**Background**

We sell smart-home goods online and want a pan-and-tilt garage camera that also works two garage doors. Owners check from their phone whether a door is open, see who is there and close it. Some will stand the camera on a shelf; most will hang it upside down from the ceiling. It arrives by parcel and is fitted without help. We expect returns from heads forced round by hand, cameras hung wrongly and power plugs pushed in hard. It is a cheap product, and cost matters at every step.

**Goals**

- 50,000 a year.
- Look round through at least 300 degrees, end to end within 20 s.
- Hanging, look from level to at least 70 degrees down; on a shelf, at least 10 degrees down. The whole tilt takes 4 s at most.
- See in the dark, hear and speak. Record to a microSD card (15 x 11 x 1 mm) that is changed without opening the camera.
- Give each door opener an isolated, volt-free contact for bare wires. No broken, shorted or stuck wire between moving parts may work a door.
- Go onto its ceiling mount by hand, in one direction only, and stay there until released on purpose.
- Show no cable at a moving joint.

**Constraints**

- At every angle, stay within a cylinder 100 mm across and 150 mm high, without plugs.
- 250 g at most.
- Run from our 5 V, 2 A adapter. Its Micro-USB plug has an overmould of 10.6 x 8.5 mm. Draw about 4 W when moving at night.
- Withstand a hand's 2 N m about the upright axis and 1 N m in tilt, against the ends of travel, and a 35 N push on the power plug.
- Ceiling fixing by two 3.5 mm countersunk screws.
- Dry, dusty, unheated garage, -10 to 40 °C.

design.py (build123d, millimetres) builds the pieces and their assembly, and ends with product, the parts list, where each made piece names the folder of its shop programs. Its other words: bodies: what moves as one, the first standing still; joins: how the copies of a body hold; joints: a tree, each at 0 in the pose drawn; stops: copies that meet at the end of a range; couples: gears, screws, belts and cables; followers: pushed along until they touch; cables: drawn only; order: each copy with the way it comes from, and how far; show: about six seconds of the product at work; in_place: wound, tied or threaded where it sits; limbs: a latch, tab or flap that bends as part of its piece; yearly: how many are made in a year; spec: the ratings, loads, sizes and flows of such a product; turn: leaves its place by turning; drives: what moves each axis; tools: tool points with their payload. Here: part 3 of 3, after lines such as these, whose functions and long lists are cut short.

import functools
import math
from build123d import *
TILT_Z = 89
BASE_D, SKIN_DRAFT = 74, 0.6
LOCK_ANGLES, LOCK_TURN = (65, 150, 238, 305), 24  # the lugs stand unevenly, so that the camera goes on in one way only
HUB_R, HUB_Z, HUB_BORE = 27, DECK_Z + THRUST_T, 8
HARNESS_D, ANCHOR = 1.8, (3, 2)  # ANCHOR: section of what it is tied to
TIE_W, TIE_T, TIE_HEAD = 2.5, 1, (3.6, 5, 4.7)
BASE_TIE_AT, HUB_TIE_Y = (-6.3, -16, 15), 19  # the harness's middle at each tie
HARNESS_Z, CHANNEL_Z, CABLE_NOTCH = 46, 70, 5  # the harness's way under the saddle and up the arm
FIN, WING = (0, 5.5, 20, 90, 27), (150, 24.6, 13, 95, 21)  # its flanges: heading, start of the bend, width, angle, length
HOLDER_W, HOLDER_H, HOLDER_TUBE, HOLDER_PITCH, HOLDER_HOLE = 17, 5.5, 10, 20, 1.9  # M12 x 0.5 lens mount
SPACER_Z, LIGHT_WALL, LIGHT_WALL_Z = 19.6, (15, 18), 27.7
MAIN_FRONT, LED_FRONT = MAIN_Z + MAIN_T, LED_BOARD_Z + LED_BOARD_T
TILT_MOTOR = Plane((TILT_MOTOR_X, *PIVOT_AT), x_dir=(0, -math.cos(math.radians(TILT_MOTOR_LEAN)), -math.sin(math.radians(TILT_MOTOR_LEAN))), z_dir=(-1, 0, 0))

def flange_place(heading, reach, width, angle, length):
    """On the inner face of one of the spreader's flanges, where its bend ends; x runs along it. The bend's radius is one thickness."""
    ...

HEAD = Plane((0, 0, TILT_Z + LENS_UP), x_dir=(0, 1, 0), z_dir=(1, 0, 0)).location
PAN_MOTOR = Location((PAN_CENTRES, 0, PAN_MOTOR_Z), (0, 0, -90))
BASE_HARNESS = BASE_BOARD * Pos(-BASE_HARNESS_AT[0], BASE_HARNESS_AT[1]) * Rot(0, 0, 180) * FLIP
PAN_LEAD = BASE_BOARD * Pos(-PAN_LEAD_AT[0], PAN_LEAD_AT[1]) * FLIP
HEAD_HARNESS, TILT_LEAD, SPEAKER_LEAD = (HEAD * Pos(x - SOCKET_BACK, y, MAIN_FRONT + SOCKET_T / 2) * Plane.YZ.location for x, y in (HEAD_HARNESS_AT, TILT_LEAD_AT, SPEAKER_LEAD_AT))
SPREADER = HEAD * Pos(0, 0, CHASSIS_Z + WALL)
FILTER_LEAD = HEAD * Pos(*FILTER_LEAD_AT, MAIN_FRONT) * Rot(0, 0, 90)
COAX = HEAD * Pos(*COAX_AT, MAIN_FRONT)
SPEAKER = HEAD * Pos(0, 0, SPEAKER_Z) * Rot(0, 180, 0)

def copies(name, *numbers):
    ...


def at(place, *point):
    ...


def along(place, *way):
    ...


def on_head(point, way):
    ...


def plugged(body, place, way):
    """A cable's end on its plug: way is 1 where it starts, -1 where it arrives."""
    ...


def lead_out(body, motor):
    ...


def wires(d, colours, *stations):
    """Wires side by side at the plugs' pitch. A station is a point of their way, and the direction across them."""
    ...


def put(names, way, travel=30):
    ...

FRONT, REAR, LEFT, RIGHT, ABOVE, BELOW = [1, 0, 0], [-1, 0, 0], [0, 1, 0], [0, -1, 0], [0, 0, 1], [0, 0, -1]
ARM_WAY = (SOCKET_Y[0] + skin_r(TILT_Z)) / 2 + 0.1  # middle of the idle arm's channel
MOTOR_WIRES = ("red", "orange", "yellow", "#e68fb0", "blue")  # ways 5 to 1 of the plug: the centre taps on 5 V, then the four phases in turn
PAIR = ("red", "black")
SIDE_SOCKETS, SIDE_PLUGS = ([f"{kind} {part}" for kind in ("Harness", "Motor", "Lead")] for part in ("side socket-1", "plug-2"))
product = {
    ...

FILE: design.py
    # Rails: 5 V 2 A from the adapter, through the power socket and a 1.5 A resettable fuse. On the main board 3.3 V 0.6 A, 1.8 V 0.3 A
    #   and 0.9 V 0.5 A from step-down converters, and 2.8 V 0.1 A from a linear regulator; on the base board 3.3 V 20 mA from another.
    # Harness, 6 ways, base board to main board: 2 x 5 V, 2 x ground and a serial link; drawn as one bundle
    # Pan motor, 5 V 0.2 A: an ATtiny404 and four AO3400A switches on the base board, 5-way lead. Two more drive the door relays, 5 V 21 mA each.
    #   The ATtiny closes a relay only on a message with a right checksum, and times the pulse itself: no open, shorted or stuck wire works a door.
    # Tilt motor, 5 V 0.2 A: four AO3400A switches on the main board, 5-way lead.
    # Speaker, 0.5 W: PAM8302 with a gain of 2 on the main board, 2-way lead. Infrared filter, 3.3 V 0.15 A: DRV8837, 2-way lead.
    # Infrared LEDs, light sensor, status lamp and microphone: the 6-way stack header. Antenna: coaxial lead from the radio chip.
    # There are no brakes, encoders or stop button: each axis homes on its stop and counts steps.
    "cables": [
        {"d": HARNESS_D, "finish": "black rubber", "through": [
            plugged("base", BASE_HARNESS, 1), ["base", list(BASE_TIE_AT), BELOW], ["base", [-4, -9.5, 7.7], [0.33, 0.94, 0]], ["base", [-1.7, -3, 15], ABOVE], ["base", [-1, -0.5, 29], ABOVE],
            ["yoke", [0, 0, HUB_Z], ABOVE], ["yoke", [0, 7.5, HARNESS_Z], LEFT], ["yoke", [0, HUB_TIE_Y + TIE_W / 2, HARNESS_Z], LEFT], ["yoke", [0, 30.5, 53], [0, 0.45, 0.9]],
            ["yoke", [0, ARM_WAY, 68], ABOVE], ["yoke", [0, ARM_WAY, TILT_Z - 4.5], ABOVE], ["yoke", [0, ARM_WAY - 7, TILT_Z + 2.5], RIGHT],
            on_head((16.5, -6, 1), (-1, -0.2, -0.1)), on_head((10, -6.5, -5.5), (-0.15, 0.2, -1)), on_head((13.5, 3, -12.5), (0.55, 1, 0.2)), on_head((21, 7.5, -5.5), (0.65, -0.05, 1)),
            on_head((24, 6, 2.5), (0.4, -0.4, 1)), on_head((25.6, 2.9, 8.5), (0, -0.4, 1)), plugged("head", HEAD_HARNESS, -1)]},
        *wires(0.7, MOTOR_WIRES, (lead_out("base", PAN_MOTOR), LEFT), (["base", [-4, 4, 14.5], [-0.3, 1, 0.8]], [0, 0.6, -0.8]), (plugged("base", PAN_LEAD, -1), LEFT)),
        *wires(0.7, MOTOR_WIRES, (lead_out("head", HEAD * TILT_MOTOR.location), along(HEAD * TILT_MOTOR.location, 1, 0, 0)),
               (on_head((4.5, 8.3, -24), (1, 0, 0)), BELOW), (on_head((16, 8, -17), (0.6, 0, 1)), BELOW), (on_head((21.5, 11.2, -5), (0.3, 0.1, 1)), BELOW),
               (on_head((23.4, 10.6, 11), (0, 0, 1)), BELOW), (plugged("head", TILT_LEAD, -1), BELOW)),
        *wires(0.6, PAIR[::-1], (["head", at(SPEAKER, -8.9, 0, -3.7), FRONT], ABOVE), (on_head((11, -8, -21), (0, -1, 0.6)), ABOVE), (on_head((11, -18, -10), (0.2, -0.1, 1)), ABOVE),
               (on_head((20.8, -17.3, 8), (0.4, 0.2, 1)), ABOVE), (on_head((23.6, -13, 12.3), (0.1, 1, 0.7)), ABOVE), (plugged("head", SPEAKER_LEAD, -1), ABOVE)),
        *wires(0.6, PAIR, (on_head((-HOLDER_W / 2, 3, MAIN_FRONT + 4), (-1, 0, 0)), ABOVE), (on_head((-11.3, 2.6, SPACER_Z), (0, -0.2, 1)), ABOVE),
               (on_head((-13.9, 1.2, SPACER_Z + 2.6), (-1, -0.4, 0)), ABOVE), (plugged("head", FILTER_LEAD, -1), ABOVE)),
        {"d": 0.8, "finish": "grey plastic", "through": [
            ["head", at(COAX, 3.4, 0, 1.8), LEFT], on_head((4, 24.5, 16), (0.6, 0.6, 0.5)), on_head((5.5, 27.2, 21), (0, 0.3, 1))]},
    ],
    # The harness is laid in the liner's arm before that goes in. Its plugs, 7 x 2.8, pass straight through the bores of head, bush, hub and gear.
    # It lies in the notch under the idle boss as the head comes down. The head's three leads stand beside the main board as that goes in,
    # and every plug but the filter's is pushed in after its board is seated.
    "order": [
        {"put": ["Base shell-1"]},
        put(["Thrust ring-1"], ABOVE),
        {"group": "upper", "steps": [
            {"put": ["Yoke shell-1"]},
            put(["Saddle liner-1"], BELOW, 80),
            {"group": "shell", "steps": [
                {"put": ["Head shell-1"]},
                put(["Speaker-1", "Speaker cone-1"], FRONT, 70),
                {"put": ["Antenna-1"], "path": [[0, 0, -8], [30, 0, 0]]},
                {"put": ["Reset button-1"], "path": [[0, 0, 8], [30, 0, 0]]}]},
            put(["@shell"], ABOVE, 60),
            {"put": ["Drive bush-1"], "path": [[0, 15, 0], [50, 0, 0]]},
            {"put": ["Idle bush-1"], "path": [[0, -15, 0], [50, 0, 0]]},
            {"group": "tilt drive", "steps": [
                {"put": ["Chassis-1"]},
                put(["Stepper-2", "Stepper lead box-2", "Stepper shaft-2"], RIGHT, 40),
                put(copies("Motor screw", 3, 4), RIGHT),
                put(["Heat spreader-1"], FRONT),
                put(["Thermal pad-1"], FRONT),
                put(["Thermal pad-2"], along(SPREADER * flange_place(*WING), 0, 0, 1))]},
            put(["@tilt drive"], FRONT, 70),
            put(copies("Chassis screw", 1, 2, 3), FRONT, 60),
            {"group": "camera", "steps": [
                {"put": ["Main board-1"]},
                put(["Processor-1"], REAR),
                put(["Reset switch-1", "Reset plunger-1"], REAR),
                put([*SIDE_SOCKETS, "Lead socket-1", "Antenna socket-1", "Stack header-1", "Card socket-1", "Lens holder-1"], FRONT),
                put(copies("Holder screw", 1, 2), REAR),
                put(["Lens-1", "Lens glass-1"], FRONT),
                put(["Lead plug-1"], FRONT)]},
            put(["@camera"], FRONT, 40),
            {"put": SIDE_PLUGS, "path": [[0, 3.4, 0], [30, 0, 0]]},
            put(["Antenna plug-1"], FRONT),
            put(["LED spacer-1"], FRONT),
            put(copies("Board screw", 1, 2, 3, 4), FRONT),
            {"group": "lamp", "steps": [{"put": ["LED board-1"]}, put(["Stack socket-1"], REAR), put(["Microphone-1", "Light sensor-1"], FRONT),
                                        put(["Microphone boot-1", "Sensor boot-1"], FRONT)]},
            put(["@lamp"], FRONT),
            put(copies("LED screw", 1, 2), FRONT),
            put(["Light baffle-1"], FRONT),
            {"group": "face", "steps": [{"put": ["Front cover-1"]}, put(["Light pipe-1"], REAR), put(["Lens window-1"], FRONT)]},
            put(["@face"], FRONT),
            {"group": "hub", "steps": [{"put": ["Hub plate-1"]}, {"put": ["Cable tie-2"], "in_place": "tied"}]},
            put(["@hub"], BELOW),
            put(copies("Yoke screw", 1, 2) + copies("Liner screw", 1, 2, 3), BELOW)]},
        put(["@upper"], ABOVE),
        put(["Pan gear-1"], BELOW, 45),
        put(copies("Gear screw", 1, 2, 3), BELOW, 45),
        {"group": "pan drive", "steps": [{"put": ["Stepper-1", "Stepper lead box-1", "Stepper shaft-1"]}, put(["Pan pinion-1"], ABOVE)]},
        put(["@pan drive"], BELOW, 45),
        put(copies("Motor screw", 1, 2), BELOW, 45),
        {"group": "ports", "steps": [
            {"put": ["Base board-1"]},
            put(["Terminal block-1"], REAR),
            *[put([lever], REAR) for lever in copies("Terminal lever", 1, 2, 3, 4)],  # they come in the block
            put(["Power socket-1"], REAR),
            put(["Harness socket-1", "Motor socket-1"], FRONT)]},
        {"put": ["@ports"], "path": [[7, 0, 0], [0, 0, -40]]},
        {"put": ["Harness plug-1", "Motor plug-1"], "path": [[4, 0, 0], [0, 0, -40]]},
        {"put": ["Cable tie-1"], "in_place": "tied"},
        put(["Bottom cover-1"], BELOW, 40),
        put(copies("Cover screw", 1, 2, 3, 4), BELOW, 45),
        put(["Foot ring-1"], BELOW, 10),
        {**put(["Mounting plate-1"], BELOW, 10), "turn": {"at": [0, 0, 0], "axis": ABOVE, "angle": -LOCK_TURN}},
    ],
    "show": [
        {"move": {"pan": -45, "tilt": 15}, "seconds": 2.3},
        {"move": {"pan": -10, "tilt": 65}, "seconds": 1.8},
        {"light": True, "seconds": 0.5},
        {"move": {"pan": 40, "tilt": -10}, "seconds": 2.5},
        {"move": {"pan": 0, "tilt": 0}, "seconds": 2},
    ],
    # Each motor takes 1 W, only while it turns. By estimate, the head takes 2.2 W all night: processor 0.6, radio 0.3, image sensor 0.15, converters 0.25,
    # night light 0.9, of which 0.2 leaves as light.
    # The loads are a hand's: on each joint against its stops, and on the power plug.
    "spec": {"size": [BASE_D, BASE_D, 124], "grams": 207, "volts": 5, "watts": 4,
             "loads": [{"joint": "pan", "newton_metres": 2}, {"joint": "tilt", "newton_metres": 1}, {"on": "Power socket-1", "newtons": 35, "way": FRONT}]},
}
